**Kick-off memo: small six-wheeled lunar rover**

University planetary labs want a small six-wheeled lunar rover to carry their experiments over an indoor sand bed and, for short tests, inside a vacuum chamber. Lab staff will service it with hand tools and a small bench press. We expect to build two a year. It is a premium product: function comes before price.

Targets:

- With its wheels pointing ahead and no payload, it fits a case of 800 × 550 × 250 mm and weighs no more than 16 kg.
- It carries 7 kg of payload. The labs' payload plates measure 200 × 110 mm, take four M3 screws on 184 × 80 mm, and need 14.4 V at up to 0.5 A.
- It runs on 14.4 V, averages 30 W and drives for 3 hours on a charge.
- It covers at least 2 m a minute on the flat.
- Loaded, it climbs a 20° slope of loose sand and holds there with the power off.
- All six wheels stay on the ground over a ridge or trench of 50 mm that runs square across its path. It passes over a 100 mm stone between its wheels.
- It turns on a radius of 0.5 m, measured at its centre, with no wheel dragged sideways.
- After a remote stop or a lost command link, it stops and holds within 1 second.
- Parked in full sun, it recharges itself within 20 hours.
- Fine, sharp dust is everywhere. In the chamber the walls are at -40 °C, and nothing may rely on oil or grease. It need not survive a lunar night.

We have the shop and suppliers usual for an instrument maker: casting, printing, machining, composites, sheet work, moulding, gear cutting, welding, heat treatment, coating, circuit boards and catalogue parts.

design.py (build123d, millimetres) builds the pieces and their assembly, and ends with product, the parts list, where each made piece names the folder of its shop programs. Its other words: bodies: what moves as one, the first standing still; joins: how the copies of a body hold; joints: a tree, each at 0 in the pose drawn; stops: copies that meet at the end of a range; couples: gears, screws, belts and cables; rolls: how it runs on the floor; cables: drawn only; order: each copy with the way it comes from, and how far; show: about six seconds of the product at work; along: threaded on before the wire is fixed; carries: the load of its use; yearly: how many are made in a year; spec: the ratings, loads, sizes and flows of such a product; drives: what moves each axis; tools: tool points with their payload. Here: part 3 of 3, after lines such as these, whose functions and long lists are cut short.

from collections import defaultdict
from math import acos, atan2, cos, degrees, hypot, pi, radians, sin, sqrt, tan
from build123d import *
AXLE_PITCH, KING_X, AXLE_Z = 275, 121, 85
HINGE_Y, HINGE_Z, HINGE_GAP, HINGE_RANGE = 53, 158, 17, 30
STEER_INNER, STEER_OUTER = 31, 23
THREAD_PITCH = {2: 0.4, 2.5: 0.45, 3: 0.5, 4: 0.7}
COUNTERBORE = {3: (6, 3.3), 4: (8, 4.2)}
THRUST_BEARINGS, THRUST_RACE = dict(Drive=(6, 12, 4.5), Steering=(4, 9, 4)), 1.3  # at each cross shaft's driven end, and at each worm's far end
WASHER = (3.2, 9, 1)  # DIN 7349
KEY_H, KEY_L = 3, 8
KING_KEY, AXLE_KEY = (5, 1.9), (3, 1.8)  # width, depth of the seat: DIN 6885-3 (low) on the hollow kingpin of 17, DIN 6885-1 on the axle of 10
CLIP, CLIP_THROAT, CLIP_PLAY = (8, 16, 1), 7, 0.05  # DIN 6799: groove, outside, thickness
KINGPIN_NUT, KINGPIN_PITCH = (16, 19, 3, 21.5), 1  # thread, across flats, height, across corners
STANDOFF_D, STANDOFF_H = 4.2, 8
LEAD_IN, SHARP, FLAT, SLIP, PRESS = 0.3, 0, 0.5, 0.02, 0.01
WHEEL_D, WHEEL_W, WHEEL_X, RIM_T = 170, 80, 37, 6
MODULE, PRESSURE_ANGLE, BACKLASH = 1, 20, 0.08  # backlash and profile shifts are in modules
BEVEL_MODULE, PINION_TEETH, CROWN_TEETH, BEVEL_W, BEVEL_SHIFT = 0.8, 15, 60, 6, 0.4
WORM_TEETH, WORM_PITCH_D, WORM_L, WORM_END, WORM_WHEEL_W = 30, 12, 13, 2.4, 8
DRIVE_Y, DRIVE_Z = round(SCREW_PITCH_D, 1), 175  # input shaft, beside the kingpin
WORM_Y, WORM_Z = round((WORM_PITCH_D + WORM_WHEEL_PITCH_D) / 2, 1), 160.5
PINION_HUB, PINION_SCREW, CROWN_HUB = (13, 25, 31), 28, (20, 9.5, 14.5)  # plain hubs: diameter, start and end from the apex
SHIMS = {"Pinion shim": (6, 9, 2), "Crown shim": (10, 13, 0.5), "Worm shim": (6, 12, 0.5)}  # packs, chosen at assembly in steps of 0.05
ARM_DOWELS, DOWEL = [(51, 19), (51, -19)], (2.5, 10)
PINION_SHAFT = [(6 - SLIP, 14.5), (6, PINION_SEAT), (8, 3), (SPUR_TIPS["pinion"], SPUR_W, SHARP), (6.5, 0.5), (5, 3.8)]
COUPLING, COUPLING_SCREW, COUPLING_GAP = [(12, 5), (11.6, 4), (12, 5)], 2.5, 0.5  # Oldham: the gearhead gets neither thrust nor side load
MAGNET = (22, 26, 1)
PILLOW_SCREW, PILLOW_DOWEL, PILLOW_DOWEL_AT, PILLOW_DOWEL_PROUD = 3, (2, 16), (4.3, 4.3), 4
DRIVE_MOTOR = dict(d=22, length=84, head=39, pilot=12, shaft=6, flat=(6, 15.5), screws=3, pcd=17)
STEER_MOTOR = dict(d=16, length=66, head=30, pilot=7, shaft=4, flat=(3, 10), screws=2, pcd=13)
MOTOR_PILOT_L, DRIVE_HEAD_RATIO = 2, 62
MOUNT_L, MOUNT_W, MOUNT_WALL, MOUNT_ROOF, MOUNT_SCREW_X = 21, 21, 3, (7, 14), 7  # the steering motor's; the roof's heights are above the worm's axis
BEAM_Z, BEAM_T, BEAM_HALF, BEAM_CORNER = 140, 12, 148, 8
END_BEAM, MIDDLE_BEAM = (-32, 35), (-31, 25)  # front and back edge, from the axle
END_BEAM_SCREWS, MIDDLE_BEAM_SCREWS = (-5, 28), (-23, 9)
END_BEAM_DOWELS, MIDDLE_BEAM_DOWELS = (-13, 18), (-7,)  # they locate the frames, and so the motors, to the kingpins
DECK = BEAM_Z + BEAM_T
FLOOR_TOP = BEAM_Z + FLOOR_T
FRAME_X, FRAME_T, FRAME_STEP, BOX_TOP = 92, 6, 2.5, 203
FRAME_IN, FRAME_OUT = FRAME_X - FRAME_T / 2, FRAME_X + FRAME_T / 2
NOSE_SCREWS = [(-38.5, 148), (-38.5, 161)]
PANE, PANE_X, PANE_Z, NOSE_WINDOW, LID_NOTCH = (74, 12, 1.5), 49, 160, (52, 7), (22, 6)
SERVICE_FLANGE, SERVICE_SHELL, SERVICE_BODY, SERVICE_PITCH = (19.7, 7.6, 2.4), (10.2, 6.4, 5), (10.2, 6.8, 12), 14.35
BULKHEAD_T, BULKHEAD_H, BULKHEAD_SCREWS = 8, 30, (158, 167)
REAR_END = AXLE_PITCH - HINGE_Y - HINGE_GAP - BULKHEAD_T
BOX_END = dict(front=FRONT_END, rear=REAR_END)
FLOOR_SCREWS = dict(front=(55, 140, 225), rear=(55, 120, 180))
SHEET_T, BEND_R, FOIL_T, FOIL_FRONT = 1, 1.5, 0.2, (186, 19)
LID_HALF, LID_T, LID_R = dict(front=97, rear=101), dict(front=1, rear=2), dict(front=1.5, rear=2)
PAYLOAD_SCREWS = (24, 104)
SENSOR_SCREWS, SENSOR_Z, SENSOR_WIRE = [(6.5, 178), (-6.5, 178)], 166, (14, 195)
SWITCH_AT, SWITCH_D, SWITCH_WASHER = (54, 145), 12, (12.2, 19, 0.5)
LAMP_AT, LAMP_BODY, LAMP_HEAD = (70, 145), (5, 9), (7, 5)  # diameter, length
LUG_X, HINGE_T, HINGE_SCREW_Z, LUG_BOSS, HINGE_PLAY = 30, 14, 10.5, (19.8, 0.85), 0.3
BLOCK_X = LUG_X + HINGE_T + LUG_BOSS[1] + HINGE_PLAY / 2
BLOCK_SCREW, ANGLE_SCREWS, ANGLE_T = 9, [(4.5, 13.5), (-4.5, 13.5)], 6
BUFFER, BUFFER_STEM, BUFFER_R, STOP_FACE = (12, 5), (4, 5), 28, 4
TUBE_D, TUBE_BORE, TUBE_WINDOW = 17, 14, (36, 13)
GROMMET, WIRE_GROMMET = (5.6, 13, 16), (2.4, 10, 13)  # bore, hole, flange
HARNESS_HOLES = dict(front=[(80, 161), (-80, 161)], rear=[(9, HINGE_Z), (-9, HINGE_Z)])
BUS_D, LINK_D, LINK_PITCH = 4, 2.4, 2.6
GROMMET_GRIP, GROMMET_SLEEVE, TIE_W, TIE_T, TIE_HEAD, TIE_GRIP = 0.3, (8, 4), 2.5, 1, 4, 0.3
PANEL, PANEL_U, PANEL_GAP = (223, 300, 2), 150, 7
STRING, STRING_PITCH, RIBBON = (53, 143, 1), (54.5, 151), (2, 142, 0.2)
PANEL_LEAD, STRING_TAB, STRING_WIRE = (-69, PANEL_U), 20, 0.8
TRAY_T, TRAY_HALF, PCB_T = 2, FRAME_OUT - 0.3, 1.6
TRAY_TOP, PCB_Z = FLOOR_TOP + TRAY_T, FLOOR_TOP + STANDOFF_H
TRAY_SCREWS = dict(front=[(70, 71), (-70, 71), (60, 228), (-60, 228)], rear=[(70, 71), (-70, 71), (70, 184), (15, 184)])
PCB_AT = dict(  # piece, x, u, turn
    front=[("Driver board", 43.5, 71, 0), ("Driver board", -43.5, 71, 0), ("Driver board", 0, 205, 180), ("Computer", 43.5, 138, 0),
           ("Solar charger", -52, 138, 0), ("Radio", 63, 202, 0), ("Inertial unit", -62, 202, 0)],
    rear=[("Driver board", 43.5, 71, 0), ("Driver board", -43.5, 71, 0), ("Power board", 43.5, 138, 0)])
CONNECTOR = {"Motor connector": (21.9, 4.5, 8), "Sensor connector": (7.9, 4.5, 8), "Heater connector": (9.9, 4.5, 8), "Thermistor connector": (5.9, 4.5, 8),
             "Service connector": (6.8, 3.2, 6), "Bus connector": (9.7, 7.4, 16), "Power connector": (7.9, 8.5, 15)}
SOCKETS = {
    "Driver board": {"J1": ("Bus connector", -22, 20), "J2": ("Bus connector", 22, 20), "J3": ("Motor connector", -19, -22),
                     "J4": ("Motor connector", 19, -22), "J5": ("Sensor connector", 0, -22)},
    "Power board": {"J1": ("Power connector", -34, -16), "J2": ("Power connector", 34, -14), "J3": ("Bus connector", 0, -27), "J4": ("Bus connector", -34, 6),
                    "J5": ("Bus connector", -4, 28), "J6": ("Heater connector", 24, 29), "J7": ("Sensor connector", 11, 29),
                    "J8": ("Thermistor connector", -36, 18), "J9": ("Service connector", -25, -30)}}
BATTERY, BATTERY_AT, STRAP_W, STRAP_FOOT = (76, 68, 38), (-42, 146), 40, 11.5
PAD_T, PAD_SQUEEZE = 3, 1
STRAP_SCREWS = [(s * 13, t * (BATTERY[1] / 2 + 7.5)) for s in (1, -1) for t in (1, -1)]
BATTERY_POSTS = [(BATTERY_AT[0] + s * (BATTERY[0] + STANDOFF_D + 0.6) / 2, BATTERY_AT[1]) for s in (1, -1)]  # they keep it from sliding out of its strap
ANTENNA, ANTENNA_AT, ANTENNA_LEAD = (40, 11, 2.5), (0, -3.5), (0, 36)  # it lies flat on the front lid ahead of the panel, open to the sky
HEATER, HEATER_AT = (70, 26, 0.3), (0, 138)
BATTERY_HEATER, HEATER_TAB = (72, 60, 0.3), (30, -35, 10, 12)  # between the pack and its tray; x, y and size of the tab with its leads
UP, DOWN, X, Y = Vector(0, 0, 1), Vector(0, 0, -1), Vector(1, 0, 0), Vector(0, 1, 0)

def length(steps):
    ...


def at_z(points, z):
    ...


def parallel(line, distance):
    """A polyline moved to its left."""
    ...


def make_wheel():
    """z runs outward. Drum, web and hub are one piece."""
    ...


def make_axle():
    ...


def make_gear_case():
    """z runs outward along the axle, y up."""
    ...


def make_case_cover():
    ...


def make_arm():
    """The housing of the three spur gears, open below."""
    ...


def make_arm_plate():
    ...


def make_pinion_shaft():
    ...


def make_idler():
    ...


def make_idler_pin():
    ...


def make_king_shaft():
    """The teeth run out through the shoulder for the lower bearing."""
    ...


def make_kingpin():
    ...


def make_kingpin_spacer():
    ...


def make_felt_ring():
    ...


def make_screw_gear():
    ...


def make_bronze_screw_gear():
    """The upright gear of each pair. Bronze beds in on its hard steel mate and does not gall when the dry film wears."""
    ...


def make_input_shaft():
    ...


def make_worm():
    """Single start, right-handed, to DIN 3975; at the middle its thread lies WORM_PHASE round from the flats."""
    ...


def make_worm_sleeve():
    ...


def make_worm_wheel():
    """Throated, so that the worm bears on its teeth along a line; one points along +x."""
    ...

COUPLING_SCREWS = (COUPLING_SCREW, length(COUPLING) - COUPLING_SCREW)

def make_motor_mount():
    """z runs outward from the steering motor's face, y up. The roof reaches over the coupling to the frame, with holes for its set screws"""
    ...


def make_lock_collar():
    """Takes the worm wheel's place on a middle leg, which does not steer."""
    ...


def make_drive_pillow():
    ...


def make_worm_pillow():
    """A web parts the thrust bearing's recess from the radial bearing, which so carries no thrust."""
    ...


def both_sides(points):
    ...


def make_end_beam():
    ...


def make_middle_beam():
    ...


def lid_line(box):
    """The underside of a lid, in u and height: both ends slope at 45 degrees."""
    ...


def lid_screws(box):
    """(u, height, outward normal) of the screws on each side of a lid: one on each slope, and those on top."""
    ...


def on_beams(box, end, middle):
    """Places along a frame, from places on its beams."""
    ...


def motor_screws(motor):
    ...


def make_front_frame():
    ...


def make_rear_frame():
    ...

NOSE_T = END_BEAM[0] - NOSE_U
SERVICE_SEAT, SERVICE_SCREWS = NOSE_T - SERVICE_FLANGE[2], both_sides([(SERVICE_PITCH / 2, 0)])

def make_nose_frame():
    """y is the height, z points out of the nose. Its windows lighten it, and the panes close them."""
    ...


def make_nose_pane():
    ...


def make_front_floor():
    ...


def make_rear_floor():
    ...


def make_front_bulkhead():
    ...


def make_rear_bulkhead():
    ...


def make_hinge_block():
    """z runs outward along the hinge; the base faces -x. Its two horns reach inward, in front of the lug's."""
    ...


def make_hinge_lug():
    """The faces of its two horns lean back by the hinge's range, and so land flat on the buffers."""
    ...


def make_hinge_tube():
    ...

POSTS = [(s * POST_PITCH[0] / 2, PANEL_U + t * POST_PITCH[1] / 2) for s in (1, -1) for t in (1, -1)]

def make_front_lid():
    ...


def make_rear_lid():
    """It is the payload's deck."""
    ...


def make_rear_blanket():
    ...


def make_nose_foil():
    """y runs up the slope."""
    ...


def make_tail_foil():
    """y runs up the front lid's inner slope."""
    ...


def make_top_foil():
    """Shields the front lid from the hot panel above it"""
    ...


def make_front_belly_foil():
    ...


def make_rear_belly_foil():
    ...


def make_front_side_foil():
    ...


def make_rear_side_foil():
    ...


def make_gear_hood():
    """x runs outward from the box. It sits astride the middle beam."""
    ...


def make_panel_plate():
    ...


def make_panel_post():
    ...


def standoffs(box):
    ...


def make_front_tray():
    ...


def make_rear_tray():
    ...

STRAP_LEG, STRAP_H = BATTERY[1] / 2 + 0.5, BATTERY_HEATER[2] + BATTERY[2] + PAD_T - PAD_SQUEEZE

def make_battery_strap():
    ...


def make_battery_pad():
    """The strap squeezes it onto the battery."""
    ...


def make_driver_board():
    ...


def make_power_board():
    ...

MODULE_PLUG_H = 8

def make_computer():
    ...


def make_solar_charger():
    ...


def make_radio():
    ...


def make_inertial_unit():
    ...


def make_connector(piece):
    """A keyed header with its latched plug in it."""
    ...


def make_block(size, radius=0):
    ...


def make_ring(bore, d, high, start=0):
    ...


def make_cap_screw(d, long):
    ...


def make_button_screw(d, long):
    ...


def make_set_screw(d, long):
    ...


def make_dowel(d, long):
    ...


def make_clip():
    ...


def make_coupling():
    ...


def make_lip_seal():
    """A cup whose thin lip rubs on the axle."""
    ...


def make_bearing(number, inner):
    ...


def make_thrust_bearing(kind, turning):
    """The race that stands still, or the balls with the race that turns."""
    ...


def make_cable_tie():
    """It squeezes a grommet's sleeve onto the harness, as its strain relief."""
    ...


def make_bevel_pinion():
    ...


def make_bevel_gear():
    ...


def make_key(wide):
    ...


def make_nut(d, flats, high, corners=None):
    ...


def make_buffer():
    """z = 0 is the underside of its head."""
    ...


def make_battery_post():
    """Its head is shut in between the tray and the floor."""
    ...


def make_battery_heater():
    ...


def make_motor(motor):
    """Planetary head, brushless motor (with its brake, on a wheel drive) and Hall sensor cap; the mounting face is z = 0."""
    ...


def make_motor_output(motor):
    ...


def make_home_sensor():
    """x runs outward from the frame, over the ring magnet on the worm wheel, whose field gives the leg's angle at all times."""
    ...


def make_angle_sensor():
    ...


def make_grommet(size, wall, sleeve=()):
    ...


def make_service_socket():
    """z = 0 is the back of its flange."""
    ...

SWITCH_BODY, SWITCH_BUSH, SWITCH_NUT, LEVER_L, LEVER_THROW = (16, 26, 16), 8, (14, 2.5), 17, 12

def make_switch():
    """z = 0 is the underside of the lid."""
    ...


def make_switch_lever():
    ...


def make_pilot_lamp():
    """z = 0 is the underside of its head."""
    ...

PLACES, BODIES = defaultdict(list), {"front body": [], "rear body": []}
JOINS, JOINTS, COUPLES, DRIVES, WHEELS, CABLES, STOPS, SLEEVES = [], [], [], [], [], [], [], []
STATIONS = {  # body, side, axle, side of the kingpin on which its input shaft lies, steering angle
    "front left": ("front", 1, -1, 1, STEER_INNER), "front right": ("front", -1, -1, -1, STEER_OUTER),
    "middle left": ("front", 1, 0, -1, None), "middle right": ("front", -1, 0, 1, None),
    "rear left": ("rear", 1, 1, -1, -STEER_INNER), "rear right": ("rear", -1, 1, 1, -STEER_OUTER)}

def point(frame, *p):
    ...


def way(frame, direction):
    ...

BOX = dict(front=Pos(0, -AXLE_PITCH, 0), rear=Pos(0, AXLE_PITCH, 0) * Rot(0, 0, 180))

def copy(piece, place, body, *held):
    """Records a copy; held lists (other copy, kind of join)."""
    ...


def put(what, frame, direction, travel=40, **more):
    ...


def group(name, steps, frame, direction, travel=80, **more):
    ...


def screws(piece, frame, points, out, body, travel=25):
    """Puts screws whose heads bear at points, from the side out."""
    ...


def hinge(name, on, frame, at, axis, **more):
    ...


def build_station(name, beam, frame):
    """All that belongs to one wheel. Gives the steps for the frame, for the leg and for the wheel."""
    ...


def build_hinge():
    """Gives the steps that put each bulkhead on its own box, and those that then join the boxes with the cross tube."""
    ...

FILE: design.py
def build_floor(box):
    """The tray is screwed to the floor, and both go up under the frames together."""
    frame, body, title = BOX[box], f"{box} body", box.capitalize()
    floor, plate = copy(f"{title} floor", frame * Pos(0, 0, BEAM_Z), body), copy(f"{title} tray", frame * Pos(0, 0, FLOOR_TOP), body)
    heater, heater_at = ("Heater", HEATER_AT) if box == "front" else ("Battery heater", BATTERY_AT)
    posts = [("Standoff", p) for p in standoffs(box)] + [("Battery post", p) for p in BATTERY_POSTS if box == "rear"]
    steps = [{"put": [plate]}, put([copy(piece, frame * Pos(*p, FLOOR_TOP), body, (plate, "press")) for piece, p in posts], frame, DOWN, 15),
             put(copy(heater, frame * Pos(*heater_at, TRAY_TOP), body, (plate, "glue")), frame, UP), put(floor, frame, DOWN),
             screws("Button screw M3x8", frame, at_z(TRAY_SCREWS[box], TRAY_TOP), UP, body)]
    return [*group(f"{box} floor with its tray", steps, frame, DOWN, 40),
            screws("Button screw M3x14", frame, both_sides([(FRAME_X, u, BEAM_Z) for u in FLOOR_SCREWS[box]]), DOWN, body),
            put(copy(f"{title} belly foil", frame * Pos(0, 0, BEAM_Z - FOIL_T), body, (floor, "glue")), frame, DOWN)]


def build_shell(box):
    """Beams, frames, nose, floor and motors of one box. Gives its steps, its frames, and the steps of its legs and wheels."""
    frame, body, title = BOX[box], f"{box} body", box.capitalize()
    beams = {"end": copy("End beam", frame * Pos(0, 0, BEAM_Z), body)}
    if box == "front":
        beams["middle"] = copy("Middle beam", frame * Pos(0, AXLE_PITCH, BEAM_Z), body)
    steps, sides, legs, wheels, head = [{"put": [beams["end"]]}], [], [], [], BEAM_Z + COUNTERBORE[3][1]
    for s in (1, -1):
        sides.append(copy(f"{title} frame", frame * Plane((s * FRAME_X, 0, 0), Y, X).location, body))
        dowels = [copy("Dowel", frame * Pos(s * FRAME_X, u, DECK - DOWEL[1] / 2), body, (sides[-1], "press")) for u in on_beams(box, END_BEAM_DOWELS, MIDDLE_BEAM_DOWELS)]
        motors = [{"put": sides[-1:]}, put(dowels, frame, DOWN, 15)]
        for name, (on, side, axle, _, _) in STATIONS.items():
            if on == box and side == round(s * way(frame, X)[0]):
                for some, more in zip((motors, legs, wheels), build_station(name, beams["end" if axle else "middle"], sides[-1])):
                    some += more
        legs.append(put(copy("Frame grommet", frame * Plane((s * FRAME_IN, *SENSOR_WIRE), z_dir=X * s).location, body, (sides[-1], "press")), frame, X * s, 15))
        steps += group(f"{sides[-1]} with its motors", motors, frame, UP)
    steps.append(screws("Cap screw M3x16", frame, both_sides([(FRAME_X, u, head) for u in END_BEAM_SCREWS]), DOWN, body))
    if box == "front":
        steps += [put(beams["middle"], frame, DOWN), screws("Cap screw M3x16", frame, both_sides([(FRAME_X, AXLE_PITCH + y, head) for y in MIDDLE_BEAM_SCREWS]), DOWN, body)]
    steps += build_floor(box)
    face = frame * Plane((0, END_BEAM[0], 0), X, -Y).location
    nose = copy("Nose frame", face, body)
    panes = [copy("Nose pane", face * Pos(s * PANE_X, PANE_Z, NOSE_T - PANE[2]), body, (nose, "glue")) for s in (1, -1)]
    seat = face * Pos(0, PANE_Z, SERVICE_SEAT)
    steps += group(f"{box} nose", [
        {"put": [nose]}, put(panes, face, UP), put(copy("Service socket", seat, body), face, UP),
        screws("Cap screw M2x6", seat, at_z(SERVICE_SCREWS, SERVICE_FLANGE[2]), UP, body)], frame, -Y, 30)
    steps += [screws("Button screw M3x12", frame, [(s * FRAME_OUT, u, z) for u, z in NOSE_SCREWS], X * s, body) for s in (1, -1)]
    return steps, sides, legs, wheels

def build_electronics(box):
    frame, body, steps = BOX[box], f"{box} body", []
    for piece, x, u, turn in PCB_AT[box]:
        place = frame * Pos(x, u, PCB_Z) * Rot(0, 0, turn)
        board = copy(piece, place, body)
        plugs = [copy(kind, place * Pos(px, py, PCB_T), body, (board, "solder")) for kind, px, py in SOCKETS.get(piece, {}).values()]
        steps += group(f"{board} fitted", [{"put": [board]}, put(plugs, frame, UP)], frame, UP) if plugs else [put(board, frame, UP, 80)]
    steps.append(screws("Button screw M3x6", frame, at_z(standoffs(box), PCB_Z + PCB_T), UP, body))
    if box == "rear":
        seat = frame * Pos(*BATTERY_AT, TRAY_TOP)
        strap = copy("Battery strap", seat, body)
        steps += [put(copy("Battery", seat * Pos(0, 0, BATTERY_HEATER[2]), body), frame, UP, 80), put(copy("Battery pad", seat * Pos(0, 0, STRAP_H - PAD_T), body, (strap, "glue")), frame, UP),
                  put(strap, frame, UP, 80), put([copy("Washer", seat * Pos(*p, SHEET_T), body) for p in STRAP_SCREWS], frame, UP),
                  screws("Button screw M3x10", seat, at_z(STRAP_SCREWS, SHEET_T + WASHER[2]), UP, body)]
    return steps


def build_skin(box, sides):
    """Side foils, and the lid with what it carries."""
    frame, body, title = BOX[box], f"{box} body", box.capitalize()
    steps = [put(copy(f"{title} side foil", frame * Plane((s * FRAME_OUT - FOIL_T * (s < 0), 0, 0), Y, X).location, body, (side, "glue")), frame, X * s, 1)
             for s, side in zip((1, -1), sides)]
    lid, top = copy(f"{title} lid", frame, body), BOX_TOP + LID_T[box]
    parts = [{"put": [lid]}]
    if box == "front":
        line = parallel(lid_line(box), LID_T[box])
        for piece, foot, s in (("Nose foil", line[0], 1), ("Tail foil", line[3], -1)):
            slope = frame * Plane((0, *foot), X * s, UP - Y * s).location
            parts.append(put(copy(piece, slope, body, (lid, "glue")), slope, UP))
        parts += [put(copy(piece, frame * Pos(*at, top), body, (lid, "glue")), frame, UP) for piece, at in (("Top foil", (0, 0)), ("Antenna", ANTENNA_AT))]
        parts.append(put([copy("Lid grommet", frame * Pos(*at, BOX_TOP), body, (lid, "press")) for at in (PANEL_LEAD, ANTENNA_LEAD)], frame, DOWN, 10))
        deck = frame * Pos(0, PANEL_U, top + PANEL_GAP)
        plate = copy("Panel plate", deck, body)
        spots = [((i - 1.5) * STRING_PITCH[0], (j - 0.5) * STRING_PITCH[1]) for i in range(4) for j in range(2)]
        strings = [copy("Solar string", deck * Pos(*p, PANEL[2]) * Rot(0, 0, 180 * (p[1] < 0)), body, (plate, "glue")) for p in spots]
        panel = [{"put": [plate]}, put([copy("Panel post", frame * Pos(*p, top), body, (plate, "glue")) for p in POSTS], frame, DOWN), put(strings, frame, UP),
                 put([copy("Tab ribbon", deck * Pos(*p, PANEL[2] + STRING[2]), body, (s, "solder")) for p, s in zip(spots, strings)], frame, UP)]
        parts += [*group("solar panel", panel, frame, UP, 20), screws("Button screw M3x8", frame, at_z(POSTS, BOX_TOP), DOWN, body)]
    else:
        seat = frame * Pos(*SWITCH_AT, BOX_TOP) * Rot(0, 0, 90)
        switch = [copy("Main switch", seat, body), copy("Switch lever", seat * Pos(0, 0, SWITCH_BUSH - 2) * Rot(-LEVER_THROW, 0, 0), "switch lever")]
        parts += [put(copy("Rear blanket", frame, body, (lid, "glue")), frame, UP), put(switch, frame, DOWN),
                  put(copy("Switch washer", seat * Pos(0, 0, LID_T[box] + FOIL_T), body), frame, UP),
                  put(copy("Switch nut", seat * Pos(0, 0, LID_T[box] + FOIL_T + SWITCH_WASHER[2]), body), frame, UP),
                  put(copy("Pilot lamp", frame * Pos(*LAMP_AT, top + FOIL_T), body, (lid, "glue")), frame, UP)]
        hinge("main switch", body, seat, (0, 0, SWITCH_BUSH - 2), X, moves="switch lever", range=[0, 2 * LEVER_THROW], holds_by=switch)
    closing = group(f"{box} lid complete", parts, frame, UP, 60)
    closing += [screws("Button screw M3x6", frame, [Vector(s * FRAME_X, u, z) + out * LID_T[box] for s in (1, -1)], out, body, 8) for u, z, out in lid_screws(box)]
    return steps, closing


def tie_harness():
    ties = [copy("Cable tie", place * Pos(0, 0, -GROMMET_SLEEVE[1]), body, (grommet, "tie")) for grommet, place, body in SLEEVES]
    return [*[put(grommet, place, DOWN, 15) for grommet, place, _ in SLEEVES], {"put": ties, "in_place": "tied"}]


def build_rover():
    shells = {box: build_shell(box) for box in BOX_END}
    skins = {box: build_skin(box, shells[box][1]) for box in BOX_END}
    walls, joining = build_hinge()
    whole = lambda box: shells[box][0] + walls[box] + skins[box][0] + shells[box][2] + build_electronics(box)
    return [*whole("front"), *group("rear box", whole("rear"), BOX["rear"], -Y), *joining, *tie_harness(),
            *skins["rear"][1], *skins["front"][1], *shells["front"][3], *shells["rear"][3]]


ORDER = build_rover()

# ================================================================ harness
# Rails
#   Battery, 14.4 V 7 Ah -> power board J1 -> 10 A fuse -> main switch on J2 -> switched rail, 10 A at most. Each branch has its own fuse.
#   Motor rail, 14.4 V, 8.2 A peak: from the switched rail through the stop relay to J3 (rear bus, 3.2 A, fuse 4 A) and J4 (front bus, 5 A, fuse 6.3 A).
#     The main switch, a remote stop or 0.5 s without the computer's heartbeat opens the relay: all ten motors are dead, and the six brakes close.
#     The pilot lamp on the rear lid hangs on the far end of the rear bus by two leads, and is lit while this rail is live.
#   Logic rail, 14.4 V, 0.9 A, load switch, fuse 1.5 A: J5 -> link cable -> computer, which gives 5 V to radio and inertial unit and switches the front heater.
#   Payload outlet, 14.4 V, 0.5 A, load switch, fuse 0.75 A: J9 -> rear service socket, with CAN.
#     Parked, the power board opens both load switches and wakes the computer by a timer, so that the panel's 7 to 10 W fill the pack in 10 to 15 h.
#   Charge, 16.8 V, 1.5 A, fuse 2 A: solar charger -> charge cable -> J7 -> charge switch -> battery. The charger has two inputs: the panel (eight strings
#     in series, 36 V, and 25 V at 100 C), and 24 V 1.2 A from the bench by the front service socket, beside its CAN, which fills the pack in 5 h.
#     The power board reads the pack's thermistor on J8, and closes the charge switch only from 0 to 45 C.
#   Battery heater, 0.4 A, fuse 0.75 A, and its thermistor: two leads each, on J6. It and the board's processor run from the switched rail or from
#     the charger, so that the sun warms a cold pack before it charges it. The battery's plug is keyed, and a diode across the rail guards against reversal.
# Drivers
#   Each driver board takes the motor rail and CAN at J2 and hands them on at J1. J3 and J4 feed two motors (three phases, Hall supply,
#   three Hall signals and two leads for a brake; 0.9 A peak for a wheel with its brake, 0.7 A for steering). J5 reads that corner's absolute
#   steering angle, or, on the middle board, the hinge's. Springs close the wheels' brakes, and the worms lock themselves.
#   The CAN bus runs at 125 kbit/s and is closed by 120 ohms on the computer and on the power board.
BEND = 3.2  # radius in cable diameters


def cable(d, colour, *runs):
    """A PTFE cable along straight runs (box, corners), with its corners rounded."""
    corners = [(f"{box} body", Vector(point(BOX[box], *p))) for box, points in runs for p in points]
    heading = [(b[1] - a[1]).normalized() for a, b in zip(corners, corners[1:])]
    through = [[corners[0][0], list(corners[0][1]), list(heading[0])]]
    for (body, p), before, after in zip(corners[1:], heading, heading[1:]):
        cut = BEND * d * tan(radians(before.get_angle(after)) / 2)
        through += [[body, list(p - before * cut), list(before)], [body, list(p + after * cut), list(after)]]
    CABLES.append({"d": d, "finish": f"{colour} plastic", "through": [*through, [corners[-1][0], list(corners[-1][1]), list(heading[-1])]]})


def plug(box, board, at):
    """The top of a plug: a board's socket by its reference, or a place on a bought module."""
    piece, x, u, turn = PCB_AT[box][board]
    kind, *spot = SOCKETS[piece][at] if piece in SOCKETS else (None, *at)
    return point(Pos(x, u, PCB_Z + PCB_T) * Rot(0, 0, turn), *spot, CONNECTOR[kind][2] if kind else MODULE_PLUG_H)


def rise(end, z):
    return [end, (*end[:2], z)]


def arch(start, end, z, *via):
    return [*rise(start, z), *[(*p, z) for p in via], *rise(end, z)[::-1]]


def through_hinge(d, colour, side, offset, start, end, heights, turn_u, front_u):
    """From the rear box into the hinge tube, along its axis, where the cable only twists, and into the front box."""
    (near, _), (far, z) = ((side * x + offset, z) for x, z in (HARNESS_HOLES["rear"][0], HARNESS_HOLES["front"][0]))
    axis = REAR_END + BULKHEAD_T + HINGE_GAP - side * offset
    cable(d, colour, ("rear", [*arch(start, (near, turn_u, HINGE_Z), heights[0]), (near, axis, HINGE_Z)]),
          ("front", [(-far, 2 * AXLE_PITCH - axis, z), *arch((-far, front_u, z), end, heights[1])]))


def build_harness():
    drive_cap, steer_cap, slant = FRAME_IN - DRIVE_MOTOR["length"] + 4, FRAME_IN - MOUNT_L - STEER_MOTOR["length"] + 4, (STEER_MOTOR["d"] - 1) / 2 * sin(radians(45))
    drive_top, service = DRIVE_Z + (DRIVE_MOTOR["d"] - 1) / 2, [(0, END_BEAM[0] + 17, PANE_Z), (0, END_BEAM[0] - SERVICE_SEAT + SERVICE_BODY[2], PANE_Z)]
    for box in BOX:
        for board, s, inner, outer in ((0, 1, "J3", "J4"), (1, -1, "J4", "J3")):
            cable(2.8, "black", (box, arch((s * drive_cap, DRIVE_Y, drive_top), plug(box, board, inner), 195)))
            cable(2.5, "black", (box, [(s * steer_cap, slant - WORM_Y, WORM_Z + slant), (s * steer_cap, 191 - WORM_Z - WORM_Y, 191), *rise(plug(box, board, outer), 191)[::-1]]))
            cable(2, "dark red", (box, [*rise((s * (FRAME_OUT + 8), 0, SENSOR_Z + 8), 183), (s * (FRAME_OUT + 8), *SENSOR_WIRE), (s * (FRAME_IN - 12), *SENSOR_WIRE),
                                        *rise(plug(box, board, "J5"), 199)[::-1]]))
        cable(BUS_D, "white", (box, arch(plug(box, 0, "J1"), plug(box, 1, "J2"), 186)))
    for s, ref in ((1, "J3"), (-1, "J4")):
        cable(2.8, "black", ("front", arch((s * drive_cap, AXLE_PITCH - DRIVE_Y, drive_top), plug("front", 2, ref), 195)))

    power = lambda ref: plug("rear", 2, ref)
    computer = lambda x, y: plug("front", 3, (x, y))
    pack_top, switch_u = TRAY_TOP + BATTERY_HEATER[2] + BATTERY[2], SWITCH_AT[1] - SWITCH_BODY[0] / 2
    cable(3.6, "red", ("rear", arch((BATTERY_AT[0] + 27, power("J1")[1], pack_top), power("J1"), 198)))
    cable(1.5, "grey", ("rear", [*rise((BATTERY_AT[0] + 27, power("J8")[1], pack_top), 193), (-3, power("J8")[1], 193), *rise(power("J8"), 172)[::-1]]))
    # The leads to the two lids lie in service loops, so that a lid can be held 120 above its box while its plug goes in.
    cable(3.6, "red", ("rear", [*rise(power("J2"), 194), (power("J2")[0], 70, 194), (SWITCH_AT[0] - 6, 70, 194), (SWITCH_AT[0] - 6, switch_u, 194)]))
    cable(2, "red", ("front", [(*PANEL_LEAD, BOX_TOP + LID_T["front"] + PANEL_GAP + PANEL[2]), (*PANEL_LEAD, 194), (-82, 130, 194), (-82, 80, 194), (-56, 80, 194),
                               (-56, 115, 194), *rise(plug("front", 4, (-17, 0)), 186)[::-1]]))
    lamp_z, aerial_u, aerial_z = BOX_TOP + LID_T["rear"] + FOIL_T - LAMP_BODY[1], ANTENNA_AT[1] + ANTENNA[1] / 2, BOX_TOP + LID_T["front"] + ANTENNA[2] / 2
    cable(1.5, "white", ("rear", [*rise((*LAMP_AT, lamp_z), 183), (60, 104, 183), (20, 62, 183), (-50, 62, 183), *rise(plug("rear", 1, "J1"), 183)[::-1]]))
    cable(1.2, "black", ("front", [(ANTENNA_AT[0], aerial_u, aerial_z), (ANTENNA_AT[0], 10, aerial_z), (ANTENNA_AT[0], 20, 209), (*ANTENNA_LEAD, 209),
                                   (*ANTENNA_LEAD, 197), (0, 70, 197), (80, 100, 197), *rise(plug("front", 5, (-6, 17)), 188)[::-1]]))
    cable(BUS_D, "white", ("rear", arch(power("J3"), plug("rear", 0, "J2"), 186)))
    cable(2, "orange", ("rear", arch((BATTERY_AT[0] + HEATER_TAB[0], BATTERY_AT[1] + HEATER_TAB[1] - 3, TRAY_TOP + BATTERY_HEATER[2]), power("J6"), 176, (26, 100))))
    cable(2, "grey", ("rear", [*rise(power("J9"), 181), (0, 58, 181), (0, 25, 181), *service]))
    through_hinge(BUS_D, "white", 1, 0, power("J4"), plug("front", 2, "J2"), (186, 187), 180, 230)
    through_hinge(LINK_D, "blue", -1, LINK_PITCH / 2, power("J5"), computer(24, 22), (190, 180), 185, 232)
    through_hinge(LINK_D, "yellow", -1, -LINK_PITCH / 2, power("J7"), plug("front", 4, (17, 0)), (194, 196), 182, 236)

    cable(BUS_D, "white", ("front", arch(plug("front", 2, "J1"), plug("front", 0, "J2"), 189)))
    cable(2.5, "grey", ("front", arch(plug("front", 1, "J1"), computer(-34, -8), 181)))
    cable(2, "grey", ("front", [*rise(computer(5, -22), 177), (40, 72, 177), (0, 60, 177), (0, 25, 177), *service]))
    cable(2, "orange", ("front", arch((-10, 144, TRAY_TOP + HEATER[2]), computer(-34, 6), 172)))
    cable(2, "grey", ("front", arch(plug("front", 5, (3, -16)), computer(0, 22), 172)))
    cable(2, "grey", ("front", arch(plug("front", 6, (0, 0)), computer(-22, 22), 176, (-40, 170))))
    cable(2, "red", ("front", [*rise(plug("front", 4, (0, -15)), 174.6), (0, 45, 174.6), (0, 25, 174.6), *[(x, u, z - 2.3) for x, u, z in service]]))
    rim, (x, z) = AXLE_PITCH + HINGE_Y - 11, HARNESS_HOLES["front"][0]
    cable(1.5, "grey", ("front", [(BLOCK_X + HINGE_T + ANGLE_T, rim, HINGE_Z), (x, rim, z - 2), (x, 290, z - 2), (x - 9, 275, z - 2),
                                  *arch((x - 9, 240, z - 2), plug("front", 2, "J5"), 175)]))


def wire_panel():
    """Each string has two tabs at its inner end, so the two rows lie head to tail. Links in the gap between the rows put all eight in series:
    the rows are joined at one end, and each one's other end goes to its own core of the lead."""
    z, edge = BOX_TOP + LID_T["front"] + PANEL_GAP + PANEL[2] + STRING[2] / 2, (STRING_PITCH[1] - STRING[1]) / 2
    tabs = [(i - 1.5) * STRING_PITCH[0] + s * STRING_TAB for i in range(4) for s in (-1, 1)]
    run = lambda row, *corners: cable(STRING_WIRE, "black", ("front", [(x, PANEL_U + row * y, z) for x, y in corners]))
    for row in (1, -1):
        for a, b in zip(tabs[1::2], tabs[2::2]):
            run(row, (a, edge), (a, 1.3), (b, 1.3), (b, edge))
        run(row, (tabs[0], edge), (tabs[0], 0.5), (PANEL_LEAD[0], 0.5))
    run(1, (tabs[-1], edge), (tabs[-1], -edge))


build_harness()
wire_panel()

SCREW_KINDS = {"Cap": ("ISO4762", make_cap_screw), "Button": ("ISO7380", make_button_screw), "Set": ("ISO4026", make_set_screw)}


def all_of(piece, shape):
    return [place * shape for place in PLACES[piece]]


def all_screws(kind, d, long):
    return all_of(f"{kind} screw M{d}x{long}", SCREW_KINDS[kind][1](d, long))


def all_rings(number, ring):
    return all_of(f"Bearing {number} {ring}", make_bearing(number, ring == "inner"))


if __name__ == "__main__":
    assembly = Compound(children=[
        *all_of("End beam", make_end_beam()),  # End beam
        *all_of("Middle beam", make_middle_beam()),  # Middle beam
        *all_of("Front frame", make_front_frame()),  # Front frame
        *all_of("Front floor", make_front_floor()),  # Front floor
        *all_of("Nose frame", make_nose_frame()),  # Nose frame
        *all_of("Nose pane", make_nose_pane()),  # Nose pane
        *all_of("Gear case", make_gear_case()),  # Gear case
        *all_of("Case cover", make_case_cover()),  # Case cover
        *all_of("Axle", make_axle()),  # Axle
        *all_of("Pinion shaft", make_pinion_shaft()),  # Pinion shaft
        *all_of("Arm plate", make_arm_plate()),  # Arm plate
        *all_of("Idler pin", make_idler_pin()),  # Idler pin
        *all_of("Idler", make_idler()),  # Idler
        *all_of("Arm", make_arm()),  # Arm
        *all_of("Kingpin", make_kingpin()),  # Kingpin
        *all_of("Kingpin spacer", make_kingpin_spacer()),  # Kingpin spacer
        *all_of("Felt ring", make_felt_ring()),  # Felt ring
        *all_of("King shaft", make_king_shaft()),  # King shaft
        *all_of("Worm", make_worm()),  # Worm
        *all_of("Worm sleeve", make_worm_sleeve()),  # Worm sleeve
        *all_of("Motor mount", make_motor_mount()),  # Motor mount
        *all_of("Worm pillow", make_worm_pillow()),  # Worm pillow
        *all_of("Input shaft", make_input_shaft()),  # Input shaft
        *all_of("Screw gear", make_screw_gear()),  # Screw gear
        *all_of("Bronze screw gear", make_bronze_screw_gear()),  # Bronze screw gear
        *all_of("Drive pillow", make_drive_pillow()),  # Drive pillow
        *all_of("Wheel", make_wheel()),  # Wheel
        *all_of("Lock collar", make_lock_collar()),  # Lock collar
        *all_of("Gear hood", make_gear_hood()),  # Gear hood
        *all_of("Rear frame", make_rear_frame()),  # Rear frame
        *all_of("Rear floor", make_rear_floor()),  # Rear floor
        *all_of("Front side foil", make_front_side_foil()),  # Front side foil
        *all_of("Front lid", make_front_lid()),  # Front lid
        *all_of("Nose foil", make_nose_foil()),  # Nose foil
        *all_of("Tail foil", make_tail_foil()),  # Tail foil
        *all_of("Top foil", make_top_foil()),  # Top foil
        *all_of("Front belly foil", make_front_belly_foil()),  # Front belly foil
        *all_of("Rear belly foil", make_rear_belly_foil()),  # Rear belly foil
        *all_of("Panel plate", make_panel_plate()),  # Panel plate
        *all_of("Panel post", make_panel_post()),  # Panel post
        *all_of("Rear side foil", make_rear_side_foil()),  # Rear side foil
        *all_of("Rear lid", make_rear_lid()),  # Rear lid
        *all_of("Rear blanket", make_rear_blanket()),  # Rear blanket
        *all_of("Front tray", make_front_tray()),  # Front tray
        *all_of("Driver board", make_driver_board()),  # Driver board
        *all_of("Hinge tube", make_hinge_tube()),  # Hinge tube
        *all_of("Front bulkhead", make_front_bulkhead()),  # Front bulkhead
        *all_of("Hinge block", make_hinge_block()),  # Hinge block
        *all_of("Rear bulkhead", make_rear_bulkhead()),  # Rear bulkhead
        *all_of("Hinge lug", make_hinge_lug()),  # Hinge lug
        *all_of("Rear tray", make_rear_tray()),  # Rear tray
        *all_of("Power board", make_power_board()),  # Power board
        *all_of("Battery strap", make_battery_strap()),  # Battery strap
        *all_of("Battery pad", make_battery_pad()),  # Battery pad
        *all_of("Service socket", make_service_socket()),  # Service socket
        *all_of("Bevel gear", make_bevel_gear()),  # Bevel gear
        *all_of("Lip seal", make_lip_seal()),  # Lip seal
        *all_of("Axle key", make_key(AXLE_KEY[0])),  # Axle key
        *all_of("Axle clip", make_clip()),  # Axle clip
        *all_of("Crown shim", make_ring(*SHIMS["Crown shim"])),  # Crown shim
        *all_of("Pinion shim", make_ring(*SHIMS["Pinion shim"])),  # Pinion shim
        *all_of("Worm shim", make_ring(*SHIMS["Worm shim"])),  # Worm shim
        *all_of("Coupling", make_coupling()),  # Coupling
        *all_of("Bevel pinion", make_bevel_pinion()),  # Bevel pinion
        *all_of("Worm wheel", make_worm_wheel()),  # Worm wheel
        *all_of("Dowel", make_dowel(*DOWEL)),  # Dowel
        *all_of("Pillow dowel", make_dowel(*PILLOW_DOWEL)),  # Pillow dowel
        *all_of("Drive motor", make_motor(DRIVE_MOTOR)),  # Drive motor
        *all_of("Drive motor output", make_motor_output(DRIVE_MOTOR)),  # Drive motor output
        *all_of("Key", make_key(KING_KEY[0])),  # Key
        *all_of("Magnet", make_ring(*MAGNET)),  # Magnet
        *all_of("Kingpin nut", make_nut(*KINGPIN_NUT)),  # Kingpin nut
        *all_of("Steering motor", make_motor(STEER_MOTOR)),  # Steering motor
        *all_of("Steering motor output", make_motor_output(STEER_MOTOR)),  # Steering motor output
        *all_of("Home sensor", make_home_sensor()),  # Home sensor
        *all_of("Solar string", make_block(STRING)),  # Solar string
        *all_of("Tab ribbon", make_block(RIBBON)),  # Tab ribbon
        *all_of("Main switch", make_switch()),  # Main switch
        *all_of("Switch lever", make_switch_lever()),  # Switch lever
        *all_of("Switch nut", make_nut(SWITCH_D, *SWITCH_NUT)),  # Switch nut
        *all_of("Switch washer", make_ring(*SWITCH_WASHER)),  # Switch washer
        *all_of("Pilot lamp", make_pilot_lamp()),  # Pilot lamp
        *all_of("Standoff", make_ring(3, STANDOFF_D, STANDOFF_H)),  # Standoff
        *all_of("Battery post", make_battery_post()),  # Battery post
        *all_of("Antenna", make_block(ANTENNA, 1)),  # Antenna
        *all_of("Heater", make_block(HEATER)),  # Heater
        *all_of("Battery heater", make_battery_heater()),  # Battery heater
        *all_of("Buffer", make_buffer()),  # Buffer
        *all_of("Bus connector", make_connector("Bus connector")),  # Bus connector
        *all_of("Motor connector", make_connector("Motor connector")),  # Motor connector
        *all_of("Sensor connector", make_connector("Sensor connector")),  # Sensor connector
        *all_of("Computer", make_computer()),  # Computer
        *all_of("Solar charger", make_solar_charger()),  # Solar charger
        *all_of("Radio", make_radio()),  # Radio
        *all_of("Inertial unit", make_inertial_unit()),  # Inertial unit
        *all_of("Grommet", make_grommet(GROMMET, BULKHEAD_T, [GROMMET_SLEEVE])),  # Grommet
        *all_of("Frame grommet", make_grommet(WIRE_GROMMET, FRAME_T)),  # Frame grommet
        *all_of("Lid grommet", make_grommet(WIRE_GROMMET, LID_T["front"])),  # Lid grommet
        *all_of("Angle sensor", make_angle_sensor()),  # Angle sensor
        *all_of("Angle sensor ring", make_ring(TUBE_D + 2 * SLIP, 20, ANGLE_T)),  # Angle sensor ring
        *all_of("Power connector", make_connector("Power connector")),  # Power connector
        *all_of("Battery", make_block(BATTERY, 4)),  # Battery
        *all_of("Heater connector", make_connector("Heater connector")),  # Heater connector
        *all_of("Thermistor connector", make_connector("Thermistor connector")),  # Thermistor connector
        *all_of("Service connector", make_connector("Service connector")),  # Service connector
        *all_of("Washer", make_ring(*WASHER)),  # Washer
        *all_of("Cable tie", make_cable_tie()),  # Cable tie
        *all_of("Drive thrust race", make_thrust_bearing("Drive", False)),  # Drive thrust race
        *all_of("Drive thrust ring", make_thrust_bearing("Drive", True)),  # Drive thrust ring
        *all_of("Steering thrust race", make_thrust_bearing("Steering", False)),  # Steering thrust race
        *all_of("Steering thrust ring", make_thrust_bearing("Steering", True)),  # Steering thrust ring
        *all_rings(626, "inner"),  # Bearing 626 inner
        *all_rings(626, "outer"),  # Bearing 626 outer
        *all_rings(6803, "inner"),  # Bearing 6803 inner
        *all_rings(6803, "outer"),  # Bearing 6803 outer
        *all_rings(684, "inner"),  # Bearing 684 inner
        *all_rings(684, "outer"),  # Bearing 684 outer
        *all_rings(685, "inner"),  # Bearing 685 inner
        *all_rings(685, "outer"),  # Bearing 685 outer
        *all_rings(686, "inner"),  # Bearing 686 inner
        *all_rings(686, "outer"),  # Bearing 686 outer
        *all_rings(688, "inner"),  # Bearing 688 inner
        *all_rings(688, "outer"),  # Bearing 688 outer
        *all_rings(6900, "inner"),  # Bearing 6900 inner
        *all_rings(6900, "outer"),  # Bearing 6900 outer
        *all_rings(695, "inner"),  # Bearing 695 inner
        *all_rings(695, "outer"),  # Bearing 695 outer
        *all_rings(71903, "inner"),  # Bearing 71903 inner
        *all_rings(71903, "outer"),  # Bearing 71903 outer
        *all_rings("MF106", "inner"),  # Bearing MF106 inner
        *all_rings("MF106", "outer"),  # Bearing MF106 outer
        *all_screws("Button", 2.5, 6),  # Button screw M2.5x6
        *all_screws("Button", 3, 10),  # Button screw M3x10
        *all_screws("Button", 3, 12),  # Button screw M3x12
        *all_screws("Button", 3, 14),  # Button screw M3x14
        *all_screws("Button", 3, 6),  # Button screw M3x6
        *all_screws("Button", 3, 8),  # Button screw M3x8
        *all_screws("Cap", 2, 10),  # Cap screw M2x10
        *all_screws("Cap", 2, 6),  # Cap screw M2x6
        *all_screws("Cap", 3, 10),  # Cap screw M3x10
        *all_screws("Cap", 3, 12),  # Cap screw M3x12
        *all_screws("Cap", 3, 14),  # Cap screw M3x14
        *all_screws("Cap", 3, 16),  # Cap screw M3x16
        *all_screws("Cap", 3, 18),  # Cap screw M3x18
        *all_screws("Cap", 3, 6),  # Cap screw M3x6
        *all_screws("Cap", 4, 10),  # Cap screw M4x10
        *all_screws("Set", 3, 4),  # Set screw M3x4
        *all_screws("Set", 4, 4),  # Set screw M4x4
        *all_screws("Set", 4, 5),  # Set screw M4x5
        *all_screws("Set", 4, 6),  # Set screw M4x6
    ])


# ================================================================ product
def made(names, material, finish):
    return {name: {"folder": name.lower().replace(" ", "_"), "material": material, "finish": finish} for name in names}


def unit(what, finish, grams, material="stainless steel 304", **more):
    return {"bought": what, "finish": finish, "material": material, "grams": grams, **more}


def thread(d, start, end, male=False, pitch=None):
    return {"male": male, "d": d, "pitch": pitch or THREAD_PITCH[d], "from": list(start), "to": list(end)}


def motor_threads(motor):
    return [thread(2, (x, y, 0), (x, y, -5)) for x, y in motor_screws(motor)]


DRIVE_UNIT = f"brushless gear motor 22 mm, 14.4 V 12 W, planetary {DRIVE_HEAD_RATIO}:1 for 0.4 N m, with Hall encoder and spring-applied brake, dry-lubricated for vacuum"
STEER_UNIT = "brushless gear motor 16 mm, 14.4 V 8 W, planetary 157:1 for 0.5 N m, with Hall encoder, dry-lubricated for vacuum"
SWITCH_UNIT = "toggle switch 28 V 15 A, M12 bush"
ANGLE_UNIT = "hollow-shaft angle encoder, 17 bore, 3.3 V"
CORNERS = {name: (side, axle, steer) for name, (_, side, axle, _, steer) in STATIONS.items() if axle}
RUN, PAYLOAD_KG = 400, 7


def manoeuvre(run, turning):
    """The corners after a straight run, pointing ahead or into a right turn. A wheel rolls round its kingpin as it is steered."""
    move = {}
    for name, (side, axle, steer) in CORNERS.items():
        swing = turning * axle * (STEER_OUTER if side > 0 else STEER_INNER) - steer
        move.update({f"{name} steering": swing, f"{name} wheel": (side * degrees(run) - swing * (WHEEL_X + WHEEL_W / 2)) / (WHEEL_D / 2)})
    return move


product = {
    "name": "Two-body six-wheeled lunar rover",
    "yearly": 2,
    "pieces": {
        **made(["Wheel"], "aluminium 7075-T6", "#c8cbcd anodised aluminium"),
        **made(["Gear case", "Case cover", "Arm", "Arm plate", "Lock collar", "Drive pillow", "Worm pillow", "End beam", "Middle beam", "Front frame", "Rear frame",
                "Nose frame", "Front bulkhead", "Rear bulkhead", "Hinge block", "Hinge lug", "Panel post", "Motor mount"], "aluminium 6061-T6", "aluminium"),
        **made(["Axle", "Idler pin", "Kingpin", "Kingpin spacer", "Input shaft", "Worm sleeve", "Hinge tube"], "stainless steel 303", "stainless steel"),
        **made(["Pinion shaft", "Idler", "King shaft", "Screw gear", "Worm"], "alloy steel 42CrMo4", "blackened steel"),  # phosphated, with dry lubricant rubbed in
        **made(["Bronze screw gear"], "phosphor bronze", "#26231f blackened bronze"),  # with dry lubricant rubbed in
        **made(["Front floor", "Rear floor", "Nose pane", "Panel plate"], "phenolic laminate", "#121316 plastic"),
        **made(["Front lid", "Rear lid"], "aluminium 5052-H32", "#141518 paint"),
        **made(["Front tray", "Rear tray", "Battery strap"], "aluminium 5052-H32", "aluminium"),
        **made(["Rear blanket", "Nose foil", "Tail foil", "Top foil", "Front side foil", "Rear side foil", "Front belly foil", "Rear belly foil"],
               "PET", "chrome"),  # film that is bought aluminised
        **made(["Gear hood"], "PA12", "white plastic"),
        **made(["Battery pad"], "foam", "dark grey foam"),
        **made(["Felt ring"], "felt", "grey felt"),
        **made(["Driver board", "Power board"], "FR4", "green plastic"),
        # Screws are A2-70 and set screws hard steel 45H. All, and the kingpins' nuts, are set with a thread locker for vacuum
        **{name: {"bought": f"{SCREW_KINDS[name.split()[0]][0]} {name.split()[2]}", "finish": "blackened steel" if name.startswith("Set") else "stainless steel"}
           for name in PLACES if " screw M" in name},
        **{name: {"bought": f"BEARING {name.split()[1]}"} for name in PLACES if name.startswith("Bearing")},
        **{f"Bearing 71903 {ring}": unit("angular contact ball bearing 71903 AC 2RS, 17x30x7, 25 degrees, sealed, matched for light preload", "steel", grams, "bearing steel 100Cr6")
           for ring, grams in (("inner", 7), ("outer", 10))},
        **{f"Bearing MF106 {ring}": unit("flanged ball bearing MF106 2RS, 6x10x3, sealed", "steel", grams, "bearing steel 100Cr6") for ring, grams in (("inner", 0.3), ("outer", 0.5))},
        **{name: unit(f"precision shim rings {bore}x{d}, stacked to {thick}", "stainless steel", grams)
           for (name, (bore, d, thick)), grams in zip(SHIMS.items(), (0.6, 0.2, 0.3))},
        **{f"{kind} thrust {part}": unit(f"thrust ball bearing F{bore}-{d}M, {bore}x{d}x{high}", "steel", grams, "bearing steel 100Cr6")
           for kind, (bore, d, high) in THRUST_BEARINGS.items() for part, grams in (("race", 0.6), ("ring", 1.2))},
        "Cable tie": unit(f"nylon cable tie {TIE_W} wide", "white plastic", 0.2, "PA6", flexible=True),
        "Washer": unit(f"washer DIN 7349 {WASHER[0]}", "stainless steel", 0.4),
        "Dowel": {"bought": f"ISO2338 {DOWEL[0]}x{DOWEL[1]}"},
        "Pillow dowel": {"bought": f"ISO2338 {PILLOW_DOWEL[0]}x{PILLOW_DOWEL[1]}"},

        "Axle clip": {"bought": f"DIN6799 {CLIP[0]}"},
        "Axle key": unit(f"parallel key DIN 6885 A {AXLE_KEY[0]}x{KEY_H}x{KEY_L}", "steel", 0.5),
        "Coupling": unit(f"Oldham coupling {COUPLING[0][0]}x{length(COUPLING)}, bores 4, 1 N m", "aluminium", 3, "aluminium 7075-T6",
                         threads=[thread(3, (COUPLING[0][0] / 2, 0, z), (STEER_MOTOR["shaft"] / 2, 0, z)) for z in COUPLING_SCREWS]),
        "Standoff": {"bought": f"STANDOFF M3x{STANDOFF_H}"},
        "Battery post": unit(f"headed nylon press-in post {STANDOFF_H} long for a {STANDOFF_D} hole", "white plastic", 0.2, "PA6"),
        "Magnet": unit(f"ring magnet {MAGNET[1]}x{MAGNET[0]}x{MAGNET[2]}, magnetised across", "steel", 1.2, "sintered steel"),
        "Key": unit(f"low parallel key DIN 6885-3 A {KING_KEY[0]}x{KEY_H}x{KEY_L}", "steel", 0.8),
        "Kingpin nut": unit(f"thin hexagon nut M{KINGPIN_NUT[0]}x{KINGPIN_PITCH}, {KINGPIN_NUT[1]} across flats", "stainless steel", 2.6,
                            threads=[thread(KINGPIN_NUT[0], (0, 0, 0), (0, 0, KINGPIN_NUT[2]), pitch=KINGPIN_PITCH)]),
        "Buffer": unit(f"silicone stem buffer {BUFFER[0]}x{BUFFER[1]} for a {BUFFER_STEM[0]} hole", "black rubber", 0.8, "silicone"),
        "Lip seal": unit("spring-loaded PTFE lip seal 12x18x3", "black plastic", 1, "PTFE", flexible=True),
        "Grommet": unit("split, sleeved silicone grommet for a 13 hole", "black rubber", 1.6, "silicone"),
        "Frame grommet": unit("split silicone grommet for a 10 hole in a wall of 6", "black rubber", 0.8, "silicone"),
        "Lid grommet": unit("split silicone grommet for a 10 hole in a sheet of 1", "black rubber", 0.4, "silicone"),
        "Bevel pinion": unit(f"stock bevel gear, module {BEVEL_MODULE}, {PINION_TEETH} teeth, bore 6 with M4 set screw hole, hardened, dry-film coated", "blackened steel", 8, "steel C45",
                             threads=[thread(4, (PINION_HUB[0] / 2, 0, PINION_SCREW), (PINION_SHAFT[1][0] / 2, 0, PINION_SCREW))]),
        "Bevel gear": unit(f"stock bevel gear, module {BEVEL_MODULE}, {CROWN_TEETH} teeth, bore 10 with keyway 3 to DIN 6885, hardened, dry-film coated", "blackened steel", 61, "steel C45"),
        "Worm wheel": unit(f"stock throated worm wheel, module {MODULE}, {WORM_TEETH} teeth, for a single-start right-hand worm of {WORM_PITCH_D}, "
                           "no hub, bore 17 with keyway 5 to DIN 6885", "bronze", 34, "phosphor bronze"),
        "Drive motor": unit(DRIVE_UNIT, "stainless steel", 177, threads=motor_threads(DRIVE_MOTOR)),
        "Drive motor output": unit(DRIVE_UNIT, "steel", 6),
        "Steering motor": unit(STEER_UNIT, "stainless steel", 78, threads=motor_threads(STEER_MOTOR)),
        "Steering motor output": unit(STEER_UNIT, "steel", 2),
        "Home sensor": unit("absolute off-axis Hall angle sensor 3.3 V, flanged", "black plastic", 2, "PBT-GF30"),
        "Angle sensor": unit(ANGLE_UNIT, "black plastic", 4, "PBT-GF30"),
        "Angle sensor ring": unit(ANGLE_UNIT, "steel", 3),
        "Main switch": unit(SWITCH_UNIT, "chrome", 20, threads=[thread(SWITCH_D, (0, 0, 0), (0, 0, SWITCH_BUSH), True, 0.75)]),
        "Switch lever": unit(SWITCH_UNIT, "chrome", 3),
        "Switch nut": unit("panel nut M12x0.75", "chrome", 1.5, threads=[thread(SWITCH_D, (0, 0, 0), (0, 0, SWITCH_NUT[1]), pitch=0.75)]),
        "Switch washer": unit("panel washer {}x{}x{}".format(*SWITCH_WASHER), "chrome", 0.6),
        "Pilot lamp": unit(f"white LED panel lamp 12 to 24 V 0.1 W, with resistor and two leads, for a {LAMP_BODY[0]} hole", "white plastic", 1, "PC"),
        "Service socket": unit("Micro-D socket, 9 ways, with potted lead", "gold", 4, "brass C360"),
        "Solar string": unit("laminated shingled solar string 4.5 V 1.3 W", "#171f42 plastic", 13, "glass"),
        "Tab ribbon": unit("tinned copper tabbing ribbon 2 x 0.2", "#d8dce2 paint", 0.5, "copper"),
        "Battery": unit("lithium-ion battery pack 4S2P 18650, 14.4 V 7 Ah, with protection board and thermistor", "#2a5caa plastic", 420, "PVC"),
        "Heater": unit("polyimide film heater 14.4 V 6 W with thermistor and thermal cut-out", "#c8791e plastic", 2, "PET"),
        "Battery heater": unit("polyimide film heater 14.4 V 6 W with thermistor and thermal cut-out at 45 C", "#c8791e plastic", 3, "PET"),
        "Computer": unit("single-board computer with CAN and a switched 1 A output, 9 to 18 V 5 W", "#1d6b3a plastic", 70, "FR4"),
        "Solar charger": unit("MPPT solar charger module, 20 to 80 V in, with a second input for 24 V DC behind a diode, 16.8 V 1.5 A out", "#1d4f8f plastic", 35, "FR4"),
        "Radio": unit("2.4 GHz radio modem module 5 V 1 W", "#1d4f8f plastic", 15, "FR4"),
        "Antenna": unit("2.4 GHz flat inverted-F antenna for use on metal, self-adhesive, with coaxial lead", "black plastic", 2, "PET"),
        "Inertial unit": unit("inertial sensor module 5 V 0.2 W", "#8f1d1d plastic", 8, "FR4"),
        "Motor connector": unit("JST PH connector, header and keyed plug, 10 ways, 2 A", "white plastic", 1.2, "PA6"),
        "Sensor connector": unit("JST PH connector, header and keyed plug, 3 ways, 2 A", "white plastic", 0.5, "PA6"),
        "Heater connector": unit("JST PH connector, header and keyed plug, 4 ways, 2 A", "white plastic", 0.6, "PA6"),
        "Thermistor connector": unit("JST PH connector, header and keyed plug, 2 ways, 2 A", "white plastic", 0.4, "PA6"),
        "Service connector": unit("PicoBlade connector, header and keyed plug, 4 ways, 1 A", "white plastic", 0.3, "PA6"),
        "Bus connector": unit("Micro-Fit connector, header and keyed plug, 4 ways, 8 A", "black plastic", 2, "PA6"),
        "Power connector": unit("JST VH connector, header and keyed plug, 2 ways, 10 A", "white plastic", 2, "PA6"),
    },
    "bodies": BODIES,
    "joins": JOINS,
    "joints": JOINTS,
    "stops": STOPS,
    "couples": COUPLES,
    "drives": DRIVES,
    "rolls": {"along": [0, -1, 0], "wheels": [wheel for wheel in WHEELS if wheel[0].startswith("middle")]},
    "cables": CABLES,
    "order": ORDER,
    "show": [{"move": manoeuvre(0, False), "seconds": 1},
             {"move": {"roll": RUN, **manoeuvre(RUN, False)}, "seconds": 2},
             {"move": {"pitch": HINGE_RANGE}, "seconds": 1},
             {"move": {"pitch": 0}, "seconds": 1},
             {"move": manoeuvre(RUN, True), "seconds": 1}],
    # The payload stands on the rear lid behind the switch, and plugs into the rear service socket
    "tools": [{"on": "Rear lid-1", "at": point(BOX["rear"], 0, sum(PAYLOAD_SCREWS) / 2, BOX_TOP + LID_T["rear"]), "payload_kg": PAYLOAD_KG}],
    "carries": [{"on": ["Rear lid-1"], "newtons": round(9.81 * PAYLOAD_KG)}],
    "spec": {"grams": 13000, "volts": 14.4, "watts": 30, "run_hours": 3, "hot": {"Heater-1": 50, "Battery heater-1": 40}},
}
